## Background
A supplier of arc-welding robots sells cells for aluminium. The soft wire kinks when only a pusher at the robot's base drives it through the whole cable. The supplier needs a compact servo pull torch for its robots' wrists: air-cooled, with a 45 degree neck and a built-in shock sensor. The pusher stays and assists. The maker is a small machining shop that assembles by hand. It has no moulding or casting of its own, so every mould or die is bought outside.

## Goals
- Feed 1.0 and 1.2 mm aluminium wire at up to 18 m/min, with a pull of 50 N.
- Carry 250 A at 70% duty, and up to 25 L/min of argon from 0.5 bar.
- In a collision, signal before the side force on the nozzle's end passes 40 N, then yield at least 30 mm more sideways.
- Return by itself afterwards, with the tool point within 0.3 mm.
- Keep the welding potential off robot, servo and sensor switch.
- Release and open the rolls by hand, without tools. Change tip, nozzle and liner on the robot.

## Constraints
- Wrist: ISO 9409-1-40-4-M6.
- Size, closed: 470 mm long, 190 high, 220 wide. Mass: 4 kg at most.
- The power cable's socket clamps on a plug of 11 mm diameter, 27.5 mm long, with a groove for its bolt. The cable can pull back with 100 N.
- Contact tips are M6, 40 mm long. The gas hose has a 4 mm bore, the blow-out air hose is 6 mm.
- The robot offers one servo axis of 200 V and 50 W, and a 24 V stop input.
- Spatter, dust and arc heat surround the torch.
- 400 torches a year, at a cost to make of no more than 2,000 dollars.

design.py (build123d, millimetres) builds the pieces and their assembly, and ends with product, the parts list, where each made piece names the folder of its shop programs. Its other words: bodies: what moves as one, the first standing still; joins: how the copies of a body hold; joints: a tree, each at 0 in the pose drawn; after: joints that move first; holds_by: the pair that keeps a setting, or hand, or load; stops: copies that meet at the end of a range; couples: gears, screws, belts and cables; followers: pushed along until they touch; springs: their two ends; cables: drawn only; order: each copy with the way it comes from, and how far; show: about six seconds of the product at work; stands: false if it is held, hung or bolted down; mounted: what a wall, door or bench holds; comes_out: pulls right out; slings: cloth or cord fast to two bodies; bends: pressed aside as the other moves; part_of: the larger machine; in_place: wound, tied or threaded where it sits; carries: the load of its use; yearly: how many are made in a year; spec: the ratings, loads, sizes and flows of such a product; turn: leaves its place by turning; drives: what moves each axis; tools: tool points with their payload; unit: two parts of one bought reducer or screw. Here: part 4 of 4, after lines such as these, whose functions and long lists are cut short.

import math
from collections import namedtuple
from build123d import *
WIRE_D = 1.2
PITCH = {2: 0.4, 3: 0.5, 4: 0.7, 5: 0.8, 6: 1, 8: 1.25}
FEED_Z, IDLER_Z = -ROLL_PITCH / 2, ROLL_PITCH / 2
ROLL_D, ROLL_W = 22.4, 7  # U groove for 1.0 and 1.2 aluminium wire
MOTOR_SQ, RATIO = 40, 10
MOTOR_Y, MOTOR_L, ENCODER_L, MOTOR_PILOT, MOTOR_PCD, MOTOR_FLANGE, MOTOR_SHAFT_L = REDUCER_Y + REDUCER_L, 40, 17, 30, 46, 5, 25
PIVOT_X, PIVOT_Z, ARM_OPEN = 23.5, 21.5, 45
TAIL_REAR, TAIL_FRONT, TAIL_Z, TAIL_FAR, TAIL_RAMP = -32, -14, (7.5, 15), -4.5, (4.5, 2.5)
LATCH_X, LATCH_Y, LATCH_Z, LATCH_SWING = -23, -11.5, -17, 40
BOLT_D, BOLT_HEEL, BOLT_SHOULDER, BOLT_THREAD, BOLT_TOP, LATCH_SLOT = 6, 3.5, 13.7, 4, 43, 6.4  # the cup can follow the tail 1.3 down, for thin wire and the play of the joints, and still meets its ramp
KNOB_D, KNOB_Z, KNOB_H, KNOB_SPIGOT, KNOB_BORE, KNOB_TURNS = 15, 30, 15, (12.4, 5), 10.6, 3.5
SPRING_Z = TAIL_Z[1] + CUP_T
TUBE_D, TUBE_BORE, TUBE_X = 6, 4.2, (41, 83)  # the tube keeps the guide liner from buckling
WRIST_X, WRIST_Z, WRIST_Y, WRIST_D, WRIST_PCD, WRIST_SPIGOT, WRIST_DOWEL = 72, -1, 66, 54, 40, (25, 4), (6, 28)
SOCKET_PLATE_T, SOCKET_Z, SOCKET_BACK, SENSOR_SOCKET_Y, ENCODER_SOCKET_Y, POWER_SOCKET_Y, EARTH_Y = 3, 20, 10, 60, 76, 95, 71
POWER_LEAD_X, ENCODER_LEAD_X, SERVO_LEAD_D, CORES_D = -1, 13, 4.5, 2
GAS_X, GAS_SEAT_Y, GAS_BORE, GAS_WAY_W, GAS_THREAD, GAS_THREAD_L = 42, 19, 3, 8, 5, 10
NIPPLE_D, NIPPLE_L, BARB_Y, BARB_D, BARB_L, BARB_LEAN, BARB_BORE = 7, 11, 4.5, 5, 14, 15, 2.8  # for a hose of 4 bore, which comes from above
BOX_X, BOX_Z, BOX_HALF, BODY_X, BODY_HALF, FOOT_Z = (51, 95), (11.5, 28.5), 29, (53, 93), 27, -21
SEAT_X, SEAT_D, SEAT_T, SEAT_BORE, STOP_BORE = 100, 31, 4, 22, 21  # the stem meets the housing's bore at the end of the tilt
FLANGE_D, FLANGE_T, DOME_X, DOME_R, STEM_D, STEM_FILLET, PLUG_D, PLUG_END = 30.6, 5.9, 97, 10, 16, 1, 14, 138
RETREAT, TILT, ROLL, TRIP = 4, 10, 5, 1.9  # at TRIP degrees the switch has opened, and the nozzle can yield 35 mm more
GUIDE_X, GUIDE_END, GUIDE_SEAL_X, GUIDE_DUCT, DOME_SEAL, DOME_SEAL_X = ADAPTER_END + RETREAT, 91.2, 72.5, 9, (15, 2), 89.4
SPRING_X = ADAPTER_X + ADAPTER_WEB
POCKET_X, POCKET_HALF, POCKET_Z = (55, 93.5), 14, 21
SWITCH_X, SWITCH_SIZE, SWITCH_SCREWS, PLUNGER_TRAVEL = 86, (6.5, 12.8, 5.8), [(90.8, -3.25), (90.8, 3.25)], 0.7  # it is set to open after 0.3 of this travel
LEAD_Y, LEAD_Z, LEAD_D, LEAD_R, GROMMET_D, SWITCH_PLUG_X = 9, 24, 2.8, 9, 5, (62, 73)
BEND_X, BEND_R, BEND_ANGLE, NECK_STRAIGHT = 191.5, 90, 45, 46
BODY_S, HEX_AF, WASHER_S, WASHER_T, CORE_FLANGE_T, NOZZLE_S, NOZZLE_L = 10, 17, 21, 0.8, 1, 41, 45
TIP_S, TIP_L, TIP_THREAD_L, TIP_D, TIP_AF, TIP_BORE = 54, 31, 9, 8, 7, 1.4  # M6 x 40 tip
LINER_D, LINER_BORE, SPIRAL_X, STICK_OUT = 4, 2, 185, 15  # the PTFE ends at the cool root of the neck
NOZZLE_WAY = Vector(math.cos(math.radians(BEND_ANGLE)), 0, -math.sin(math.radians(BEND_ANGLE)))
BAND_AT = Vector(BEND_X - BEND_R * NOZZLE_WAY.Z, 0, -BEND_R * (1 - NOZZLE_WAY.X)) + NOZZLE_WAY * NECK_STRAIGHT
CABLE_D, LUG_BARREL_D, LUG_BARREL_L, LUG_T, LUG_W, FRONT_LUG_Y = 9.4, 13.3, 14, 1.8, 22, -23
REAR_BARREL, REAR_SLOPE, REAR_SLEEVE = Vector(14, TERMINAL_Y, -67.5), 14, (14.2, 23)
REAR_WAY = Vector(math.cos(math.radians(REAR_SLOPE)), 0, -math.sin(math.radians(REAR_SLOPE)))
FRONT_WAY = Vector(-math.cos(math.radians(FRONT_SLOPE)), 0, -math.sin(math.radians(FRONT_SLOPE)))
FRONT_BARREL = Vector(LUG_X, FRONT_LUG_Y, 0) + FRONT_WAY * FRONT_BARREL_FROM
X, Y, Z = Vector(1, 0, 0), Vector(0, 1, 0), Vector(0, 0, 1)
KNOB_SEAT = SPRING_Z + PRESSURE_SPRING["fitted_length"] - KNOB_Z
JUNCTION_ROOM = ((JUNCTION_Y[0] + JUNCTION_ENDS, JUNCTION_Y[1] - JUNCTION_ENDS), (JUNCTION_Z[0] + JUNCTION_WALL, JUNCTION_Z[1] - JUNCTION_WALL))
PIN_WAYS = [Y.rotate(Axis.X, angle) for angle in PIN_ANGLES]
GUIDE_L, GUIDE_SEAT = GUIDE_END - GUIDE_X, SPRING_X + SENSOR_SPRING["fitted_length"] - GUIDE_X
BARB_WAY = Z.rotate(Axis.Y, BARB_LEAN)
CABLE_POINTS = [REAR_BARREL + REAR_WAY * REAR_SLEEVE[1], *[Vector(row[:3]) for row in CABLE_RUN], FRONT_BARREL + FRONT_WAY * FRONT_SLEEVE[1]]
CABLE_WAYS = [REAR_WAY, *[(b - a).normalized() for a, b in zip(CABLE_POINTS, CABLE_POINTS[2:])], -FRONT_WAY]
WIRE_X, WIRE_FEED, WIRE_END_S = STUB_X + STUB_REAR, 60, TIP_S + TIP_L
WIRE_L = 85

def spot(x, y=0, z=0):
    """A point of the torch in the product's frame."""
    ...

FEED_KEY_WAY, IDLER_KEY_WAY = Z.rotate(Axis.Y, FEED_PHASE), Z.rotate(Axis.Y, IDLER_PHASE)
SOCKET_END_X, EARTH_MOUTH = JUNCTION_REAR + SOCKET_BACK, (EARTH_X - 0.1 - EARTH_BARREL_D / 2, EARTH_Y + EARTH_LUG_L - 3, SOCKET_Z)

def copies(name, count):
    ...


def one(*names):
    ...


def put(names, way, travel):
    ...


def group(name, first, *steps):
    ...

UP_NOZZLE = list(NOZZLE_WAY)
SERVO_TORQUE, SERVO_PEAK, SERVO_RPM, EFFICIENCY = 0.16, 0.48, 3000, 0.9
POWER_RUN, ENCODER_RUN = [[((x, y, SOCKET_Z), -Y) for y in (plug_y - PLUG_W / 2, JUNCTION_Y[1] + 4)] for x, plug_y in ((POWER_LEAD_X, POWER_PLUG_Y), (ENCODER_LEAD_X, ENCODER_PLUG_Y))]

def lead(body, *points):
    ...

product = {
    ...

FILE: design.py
    "joins": [
        *[[bearing, "Drive shaft-1", "press"] for bearing in copies("Drive bearing inner", 2)],
        ["Idler bearing inner-1", "Idler shaft-1", "press"],
        ["Idler bearing outer-2", "Pressure arm-1", "press"],
        *[[dowel, "Clamp block-1", "press"] for dowel in copies("Frame dowel", 2)],
        *[[dowel, "Bracket-1", "press"] for dowel in copies("Bracket dowel", 2) + copies("Cradle dowel", 2)],
        *[[dowel, "Cradle-1", "press"] for dowel in copies("Sensor dowel", 2)],
        ["Wrist dowel-1", "Wrist adapter-1", "press"],
        ["Cradle-1", "Wrist adapter-1", "clamp"],
        *[[pin, "Sensor housing-1", "press"] for pin in copies("Locating pin", 3) + one("Seat ring")],
        ["Idler clip-1", "Idler shaft-1", "snap"],
        ["Guide liner-1", "Outlet guide-1", "press"],
        ["Guide tube-1", "Insulating spacer-1", "press"],
        ["Holder insulator-1", "Neck holder-1", "press"],
        ["Holder insulator-1", "Sensor shaft-1", "press"],
        ["Scale sleeve-1", "Pressure knob-1", "press"],
        ["Knob cap-1", "Pressure knob-1", "press"],
        ["Clamp block-1", "Guide holder-1", "clamp"],
        ["Boot band-1", "Boot-1", "press"],
        ["Neck holder-1", "Neck root-1", "clamp"],
        ["Inlet stub-1", "Terminal strap-1", "solder"],  # these three are silver brazed by torch, not soft soldered
        ["Neck core-1", "Neck root-1", "solder"],
        ["Neck core-1", "Neck end-1", "solder"],
        ["Liner seat-1", "Sensor shaft-1", "press"],
        ["Switch plug-1", "Sensor housing-1", "glue"],
        ["Rear lug sleeve-1", "Rear lug-1", "press"],  # the three sleeves are shrunk on by heat, not pressed
        ["Front lug sleeve-1", "Front lug-1", "press"],
        ["Strap sleeve-1", "Terminal strap-1", "press"],
        ["Cable sleeve-1", "Rear lug sleeve-1", "glue"],  # the shrink sleeves are lined with adhesive
        ["Cable sleeve-1", "Front lug sleeve-1", "glue"],
    ],
    "joints": [
        {"name": "feed", "type": "hinge", "on": "frame", "moves": "feed shaft", "at": spot(0, 0, FEED_Z), "axis": [0, 1, 0]},
        {"name": "rotor", "type": "hinge", "on": "frame", "moves": "rotor", "at": spot(0, MOTOR_Y, FEED_Z), "axis": [0, 1, 0]},
        {"name": "arm", "type": "hinge", "on": "frame", "moves": "arm", "at": spot(PIVOT_X, 0, PIVOT_Z), "axis": [0, 1, 0], "range": [0, ARM_OPEN], "after": {"latch": LATCH_SWING},
         "holds_by": ["Friction ring-1", "Pressure arm-1"]},
        {"name": "pressure roll", "type": "hinge", "on": "arm", "moves": "idler", "at": spot(0, 0, IDLER_Z), "axis": [0, 1, 0]},
        {"name": "latch", "type": "hinge", "on": "frame", "moves": "latch", "at": spot(LATCH_X, LATCH_Y, LATCH_Z), "axis": [0, -1, 0], "range": [0, LATCH_SWING],
         "holds_by": ["Thrust cup-1", "Pressure arm-1"]},
        {"name": "cup", "type": "slide", "on": "latch", "moves": "cup", "at": spot(LATCH_X, LATCH_Y, TAIL_Z[1]), "axis": [0, 0, 1], "range": [BOLT_SHOULDER - TAIL_Z[1], 1.5]},
        {"name": "knob", "type": "screw", "on": "latch", "moves": "knob", "at": spot(LATCH_X, LATCH_Y, KNOB_Z), "axis": [0, 0, 1], "pitch": PITCH[BOLT_THREAD], "range": [-360 * KNOB_TURNS, 360 * 10],
         "comes_out": True},
        {"name": "retreat", "type": "slide", "on": "frame", "moves": "guide", "at": spot(SEAT_X), "axis": [-1, 0, 0], "range": [0, RETREAT]},
        {"name": "shock", "type": "ball", "on": "guide", "moves": "torch", "at": spot(DOME_X), "axis": [1, 0, 0], "range": {"tilt": [-TILT, TILT], "lean": [-TILT, TILT], "turn": [-ROLL, ROLL]},
         "holds_by": ["Cupped guide-1", "Sensor shaft-1"]},
        {"name": "switch", "type": "slide", "on": "frame", "moves": "plunger", "at": spot(SWITCH_X, 0, POCKET_Z + 3), "axis": [-1, 0, 0], "range": [0, PLUNGER_TRAVEL]},
        {"name": "wire", "type": "slide", "on": "frame", "moves": "wire", "at": spot(0), "axis": [1, 0, 0], "range": [-WIRE_FEED, WIRE_FEED], "comes_out": True},
        {"name": "stick-out", "type": "slide", "on": "torch", "moves": "wire end", "at": spot(*BAND_AT), "axis": UP_NOZZLE, "range": [-WIRE_FEED, WIRE_FEED], "comes_out": True},
    ],
    "stops": [
        {"joint": "arm", "at": 0, "between": ["Feed roll-2", "Wire-1"]},
        {"joint": "arm", "at": ARM_OPEN, "between": ["Pressure arm-1", "Clamp block-1"]},
        {"joint": "latch", "at": 0, "between": ["Swing bolt-1", "Pressure arm-1"]},
        {"joint": "latch", "at": LATCH_SWING, "between": ["Swing bolt-1", "Feed frame-1"]},
        {"joint": "knob", "at": -360 * KNOB_TURNS, "between": ["Pressure knob-1", "Swing bolt-1"]},
        {"joint": "retreat", "at": 0, "between": ["Sensor shaft-1", "Locating pin-1"]},
        {"joint": "retreat", "at": RETREAT, "between": ["Cupped guide-1", "Rear adapter-1"]},
    ],
    "couples": [
        {"follows": "rotor", "drive": "feed", "ratio": RATIO, "between": ["Reducer input-1", "Reducer output-1"], "unit": True},
        {"follows": "pressure roll", "drive": "feed", "ratio": -1, "between": ["Roll gear-2", "Roll gear-1"]},
        {"follows": "wire", "drive": "feed", "ratio": math.radians(ROLL_D / 2), "between": ["Wire-1", "Feed roll-1"], "friction": True},
        {"follows": "stick-out", "drive": "wire", "ratio": 1, "cable": True},
    ],
    "followers": [
        {"joint": "cup", "between": ["Thrust cup-1", "Pressure arm-1"], "toward": -1},
        {"joint": "retreat", "between": ["Sensor shaft-1", "Seat ring-1", *copies("Locating pin", 3)], "toward": -1},
        {"joint": "switch", "between": ["Switch plunger-1", "Dog-1"], "toward": 1},
    ],
    "springs": [
        {"copy": "Pressure spring-1", "from": ["cup", spot(LATCH_X, LATCH_Y, SPRING_Z)], "to": ["knob", spot(LATCH_X, LATCH_Y, KNOB_Z + KNOB_SEAT)]},
        {"copy": "Sensor spring-1", "from": ["frame", spot(SPRING_X)], "to": ["guide", spot(GUIDE_X + GUIDE_SEAT)]},
    ],
    "bends": [["Boot-1", "Neck holder-1"]],  # the boot is a bellows that grips the holder and folds with it
    "slings": [["Cable sleeve-1", "frame", "torch"]],
    "drives": [{"joint": "feed", "by": ["Servo case-1", "Servo rotor-1"], "rated": round(SERVO_TORQUE * RATIO * EFFICIENCY, 2), "peak": round(SERVO_PEAK * RATIO * EFFICIENCY, 2),
                "speed": SERVO_RPM * 6 / RATIO, "brake": False}],
    "tools": [{"on": "Contact tip-1", "at": spot(*(BAND_AT + NOZZLE_WAY * (TIP_S + TIP_L + STICK_OUT))), "payload_kg": 0}],
    # Supplies, all from the robot's cabinet and welding source, which hold their fuses and the overload trip:
    #   servo amplifier, 200 V three-phase and earth, 0.6 A, peak 2 A: power socket, gland, 4 x 0.5 mm2 lead, servo; earth goes to the screw in the junction box and on to the servo
    #   amplifier's 5 V, 0.2 A and serial pair: encoder socket, gland, shielded 4-core lead, encoder
    #   robot's stop input, 24 V, 10 mA: sensor socket, gland, 2-core lead, switch plug, switch; open, it stops robot, arc and feed
    #   welding source, 250 A at 70% duty: coaxial cable with its socket screwed tight on the inlet stub, strap, 38 mm2 bypass cable, holder, neck, contact tip
    "cables": [
        # the sheaths of the servo's leads end in their glands, and the cores go on to the sockets
        {"d": SERVO_LEAD_D, "finish": "black rubber", "through": lead("frame", *POWER_RUN)},
        {"d": CORES_D, "finish": "black plastic", "through": lead("frame", *POWER_RUN, ((POWER_LEAD_X, JUNCTION_ROOM[0][1], SOCKET_Z), -Y),
                                                                  ((POWER_LEAD_X + 1, POWER_SOCKET_Y + 6, SOCKET_Z), -Y), ((SOCKET_END_X, POWER_SOCKET_Y, SOCKET_Z), -X))},
        {"d": CORES_D, "finish": "green and yellow plastic", "through": lead("frame", *POWER_RUN, ((POWER_LEAD_X, JUNCTION_ROOM[0][1], SOCKET_Z), -Y),
                                                                             ((7, POWER_SOCKET_Y, SOCKET_Z - 1), X - Y), (EARTH_MOUTH, -Y))},
        {"d": CORES_D, "finish": "green and yellow plastic", "through": lead("frame", (EARTH_MOUTH, Y), ((7, POWER_SOCKET_Y - 4, SOCKET_Z - 4), Y - X), ((SOCKET_END_X, POWER_SOCKET_Y, SOCKET_Z - 3.5), -X))},
        {"d": SERVO_LEAD_D, "finish": "grey rubber", "through": lead("frame", *ENCODER_RUN)},
        {"d": CORES_D, "finish": "grey rubber", "through": lead("frame", *ENCODER_RUN, ((ENCODER_LEAD_X, JUNCTION_ROOM[0][1], SOCKET_Z), -Y),
                                                                ((9, ENCODER_SOCKET_Y + 10, SOCKET_Z + 4), -X - Y), ((SOCKET_END_X, ENCODER_SOCKET_Y, SOCKET_Z), -X))},
        {"d": LEAD_D, "finish": "grey rubber", "through": lead("frame", ((SWITCH_X, 4.8, LEAD_Z), -X), ((SWITCH_PLUG_X[1], LEAD_Y, LEAD_Z), -X))},
        {"d": LEAD_D, "finish": "grey rubber", "through": lead("frame", ((SWITCH_PLUG_X[0], LEAD_Y, LEAD_Z), -X), ((BOX_X[0] - 0.5, LEAD_Y, LEAD_Z), -X), ((GAS_X, LEAD_Y + LEAD_R, SOCKET_Z), Y),
                                                               ((GAS_X, SENSOR_SOCKET_Y - LEAD_R, SOCKET_Z), Y), ((GAS_X - LEAD_R, SENSOR_SOCKET_Y, SOCKET_Z), -X),
                                                               ((SOCKET_END_X, SENSOR_SOCKET_Y, SOCKET_Z), -X))},
        {"d": CABLE_D, "finish": "black rubber", "through": lead("frame", (REAR_BARREL + REAR_WAY * 2, REAR_WAY), *[(CABLE_POINTS[k], CABLE_WAYS[k]) for k in range(5)])
         + lead("torch", *[(CABLE_POINTS[k], CABLE_WAYS[k]) for k in range(6, len(CABLE_POINTS))], (FRONT_BARREL + FRONT_WAY * 2, -FRONT_WAY))},
        {"d": WIRE_D, "finish": "aluminium", "through": lead("wire", ((WIRE_X + WIRE_L, 0, 0), X)) + lead("frame", ((TUBE_X[1], 0, 0), X))
         + lead("torch", ((SEAT_X + 2, 0, 0), X), ((BEND_X, 0, 0), X), (BAND_AT - NOZZLE_WAY * NECK_STRAIGHT, NOZZLE_WAY)) + lead("wire end", (BAND_AT + NOZZLE_WAY * (WIRE_END_S - WIRE_L), NOZZLE_WAY))},
    ],
    "order": [
        put("Cradle", Z, 0),
        put(copies("Sensor dowel", 2), -Z, 15),
        group("sensor", one("Sensor housing"),
              put("Seat ring", -X, 60), *[put(pin, way, 20) for pin, way in zip(copies("Locating pin", 3), PIN_WAYS)],
              group("shaft", one("Sensor shaft"), put("Liner seat", -X, 25)), put("@shaft", -X, 100),
              group("guide", one("Cupped guide"), put("Guide seal", -X, 15), put("Dome seal", X, 15)), put("@guide", -X, 50),
              put("Dog", Z, 25), put("Sensor spring", -X, 40),
              group("adapter", one("Rear adapter"), put("Adapter seal", X, 15)), put("@adapter", -X, 20),
              put("Switch carrier", Z, 15), put(copies("Carrier screw", 2), Z, 15), put(one("Switch body", "Switch plunger"), Z, 15), put(copies("Switch screw", 2), Z, 20),
              put("Grommet", -X, 10), {"put": one("Cable tie"), "in_place": "tied"}, put("Switch plug", Z, 15), put("Boot", X, 50), put("Boot band", X, 50),
              group("holder", one("Neck holder"), put("Holder insulator", -X, 25)), put("@holder", X, 30), put("Holder slug", Y, 15), put("Holder set screw", Y, 15)),
        put("@sensor", Z, 70), put(copies("Sensor lock washer", 4), Z, 20), put(copies("Sensor bolt", 4), Z, 65),
        put("Sensor cover", Z, 10), put(copies("Sensor cover screw", 2), Z, 15),
        group("spacer", one("Insulating spacer"), put("Guide tube", X, 12), put("Gas nipple", Y, 15), put("Tube seal", -X, 10)), put("Spacer seal", -X, 15), put("@spacer", -X, 50),
        group("bracket", one("Bracket"), put(copies("Bracket dowel", 2), -X, 15), put(copies("Cradle dowel", 2), X, 15)),
        put("@bracket", -X, 15), put(copies("Cradle screw", 2), -X, 25),
        group("head", one("Feed frame"), put(copies("Frame insert", 4), X, 12), put(copies("Strap insert", 2), -X, 12),
              group("drive", one("Drive shaft"), put(["Drive bearing outer-2", "Drive bearing inner-2"], -Y, 40), put("Shaft spacer-2", -Y, 35), put(one("Drive bearing outer", "Drive bearing inner"), -Y, 30)),
              put("@drive", Y, 60), put("Wave washer", Y, 30), put("Motor plate", Y, 30), put("Coupling", Y, 40),
              put(one("Reducer housing", "Reducer output", "Reducer input"), Y, 35), put(copies("Reducer screw", 4), -Y, 90),
              put(one("Servo case", "Servo rotor", "Servo encoder"), Y, 30), put(copies("Servo screw", 2), Y, 70),
              group("strap", one("Terminal strap"), put("Inlet stub", -X, 20), {"put": one("Strap sleeve"), "in_place": "threaded"}),
              put("@strap", -X, 50), put(copies("Strap screw", 2), -X, 15),
              group("block", one("Clamp block"), put(copies("Frame dowel", 2), -X, 12)), put("@block", X, 15), put(copies("Frame screw", 4), X, 25),
              put("Guide holder", X, 20), put("Clamp screw", -Y, 35)),
        put("@head", -X, 20), put(copies("Bracket washer", 4), -X, 10), put(copies("Bracket screw", 4), -X, 25),
        {"put": one("Guide liner"), "in_place": "threaded"}, {"put": one("Outlet guide"), "path": [[-20.5, 0, 0], [0, -40, 0]]}, put("Guide screw", Z, 15),
        {"put": one("Inlet guide"), "path": [[11, 0, 0], [0, -40, 0]]},
        put("Shaft spacer-1", -Y, 30), {"put": ["Key-1"], "path": [list(FEED_KEY_WAY * 1.5), [0, -40, 0]]}, put("Feed roll-1", -Y, 30), put("Roll gear-1", -Y, 25), put("Roll washer", -Y, 15), put("Roll screw", -Y, 25),
        group("box", one("Junction box"), put(copies("Servo gland", 2), Y, 15), put("Sensor gland", X, 15), put("Earth washer", -X, 40), put("Earth lug", -X, 40), put("Earth screw", -X, 40)),
        put("@box", -X, 60), put(copies("Box screw", 2), -X, 20),
        group("sockets", one("Socket plate"), put(one("Sensor socket", "Encoder socket", "Power socket"), -X, 20), put(one("Small socket nut") + copies("Large socket nut", 2), X, 15)),
        put("@sockets", -X, 15), put(copies("Socket plate screw", 2), -X, 15),

        group("arm", one("Pressure arm"),
              put(["Idler bearing outer-2", "Idler bearing inner-2"], -Y, 40), put("Feed roll-2", -Z, 30), put("Roll gear-2", -Z, 30),
              group("idler", one("Idler shaft"), put(one("Idler bearing outer", "Idler bearing inner"), -Y, 12), put("Key-2", IDLER_KEY_WAY, 10)), put("@idler", -Y, 40), put("Idler clip", -Z, 25),
              put("Arm plate", -Y, 10), put(copies("Plate screw", 2), -Y, 15), put("Pointer", -Y, 10), put(copies("Pointer screw", 2), -Y, 12),
              put("Arm grip", Z, 15), put(copies("Grip screw", 2), Z, 25), put("Pivot bush-2", Y, 15)),
        {**put("@arm", (-X).rotate(Axis.Y, ARM_OPEN - 5), 50), "turn": {"at": spot(PIVOT_X, 0, PIVOT_Z), "axis": [0, 1, 0], "angle": ARM_OPEN - 5}},
        put("Friction ring", Z, 20), put("Pivot bush-1", -Y, 15), put("Pivot screw", -Y, 40),
        put("Swing bolt", Z, 55), put("Latch screw", -Y, 25), put("Thrust cup", Z, 35), put("Pressure spring", Z, 35),
        group("knob", one("Pressure knob"), put("Scale sleeve", -Z, 12), put("Knob cap", Z, 20)), put("@knob", Z, 35),
        put("Cover", -Y, 10), put("Cover washer", -Y, 10), put("Cover screw", -Y, 15),
        group("neck", one("Neck core"), put("Neck root", -X, 40), put("Neck end", UP_NOZZLE, 15), {"put": one("Neck jacket"), "in_place": "threaded"}, put("Neck seal", -X, 10), put("Air elbow", -Y, 10)),
        put("@neck", X, 35), put("Key screw", -Y, 15), put(copies("Neck screw", 2), -Y, 30),
        {"put": one("Liner", "Liner spiral"), "in_place": "threaded"}, put("Liner screw", Y, 20), put("Liner seal", Y, 10), put("Liner nut", Y, 10), put("Sense washer", Y, 10), put("Sense screw", Y, 15),
        put("Tip body", UP_NOZZLE, 55), put("Insulator washer", UP_NOZZLE, 40),
        group("insulator", one("Insulator sleeve"), put("Insulator core", -NOZZLE_WAY, 20)), put("@insulator", UP_NOZZLE, 40),
        put("Orifice", UP_NOZZLE, 15), put("Contact tip", UP_NOZZLE, 20), put("Nozzle", UP_NOZZLE, 50),
        group("rear lug", one("Rear lug"), put("Rear lug sleeve", REAR_WAY, 30)), put("@rear lug", -Z, 20),
        put("Terminal bolt", -Z, 25), {"put": one("Spring washer"), "path": [[0, 0, 13], [0, -40, 0]]}, {"put": one("Terminal nut"), "path": [[0, 0, 11], [0, -40, 0]]},
        group("front lug", one("Front lug"), put("Front lug sleeve", FRONT_WAY, 30)), put("@front lug", -Y, 25), put("Spring washer-2", -Y, 10), put("Lug screw", -Y, 20),
        {"put": one("Cable sleeve"), "in_place": "threaded"}, put("Wire-1", -X, 90), put("Wire-2", UP_NOZZLE, 90),
        group("wrist", one("Wrist adapter"), put("Wrist dowel", -Y, 30), put(copies("Wrist screw", 4), -Y, 45)), put("@wrist", Y, 25), put("Wrist clamp screw", Z, 45),
    ],
    "show": [
        {"move": {"feed": 180}, "seconds": 1.2, "steady": True},
        {"move": {"shock.tilt": 2 * TRIP}, "seconds": 0.4},
        {"move": {"shock.tilt": 0}, "seconds": 0.4},
        {"move": {"shock.lean": 2 * TRIP}, "seconds": 0.4},
        {"move": {"shock.lean": 0}, "seconds": 0.4},
        {"move": {"latch": LATCH_SWING}, "seconds": 0.5},
        {"move": {"arm": ARM_OPEN}, "seconds": 0.6},
        {"move": {"arm": 0}, "seconds": 0.6},
        {"move": {"latch": 0}, "seconds": 0.5},
        {"move": {"knob": -360, "feed": 0}, "seconds": 1},
    ],
    "carries": [{"on": ["Inlet stub-1"], "newtons": 100, "way": [-1, 0, 0]}],  # the pull of the conduit
    "spec": {
        "grams": 3000,
        "volts": 200,
        "watts": 50,
        "mates": [["Wrist adapter-1", f"PCD {WRIST_PCD}"]],
        "work": [{"drive": "feed", "by": "motor", "out": "wire", "travel": WIRE_FEED, "newtons": 50, "rated": round(1000 * SERVO_TORQUE * RATIO * EFFICIENCY)}],
        "loads": [{"on": "Nozzle-1", "newtons": 25, "way": [0, 1, 0]}, {"joint": "feed", "newton_metres": round(SERVO_TORQUE * RATIO * EFFICIENCY, 2)}],
        "flows": [{"of": "argon", "bar": 0.5, "in": spot(*(Vector(GAS_X, GAS_SEAT_Y + BARB_Y, 0) + BARB_WAY * (BARB_L - 1))), "out": spot(*(BAND_AT + NOZZLE_WAY * (NOZZLE_S + NOZZLE_L - 2) + Y * 5)), "bore": 1.5}],
    },
}
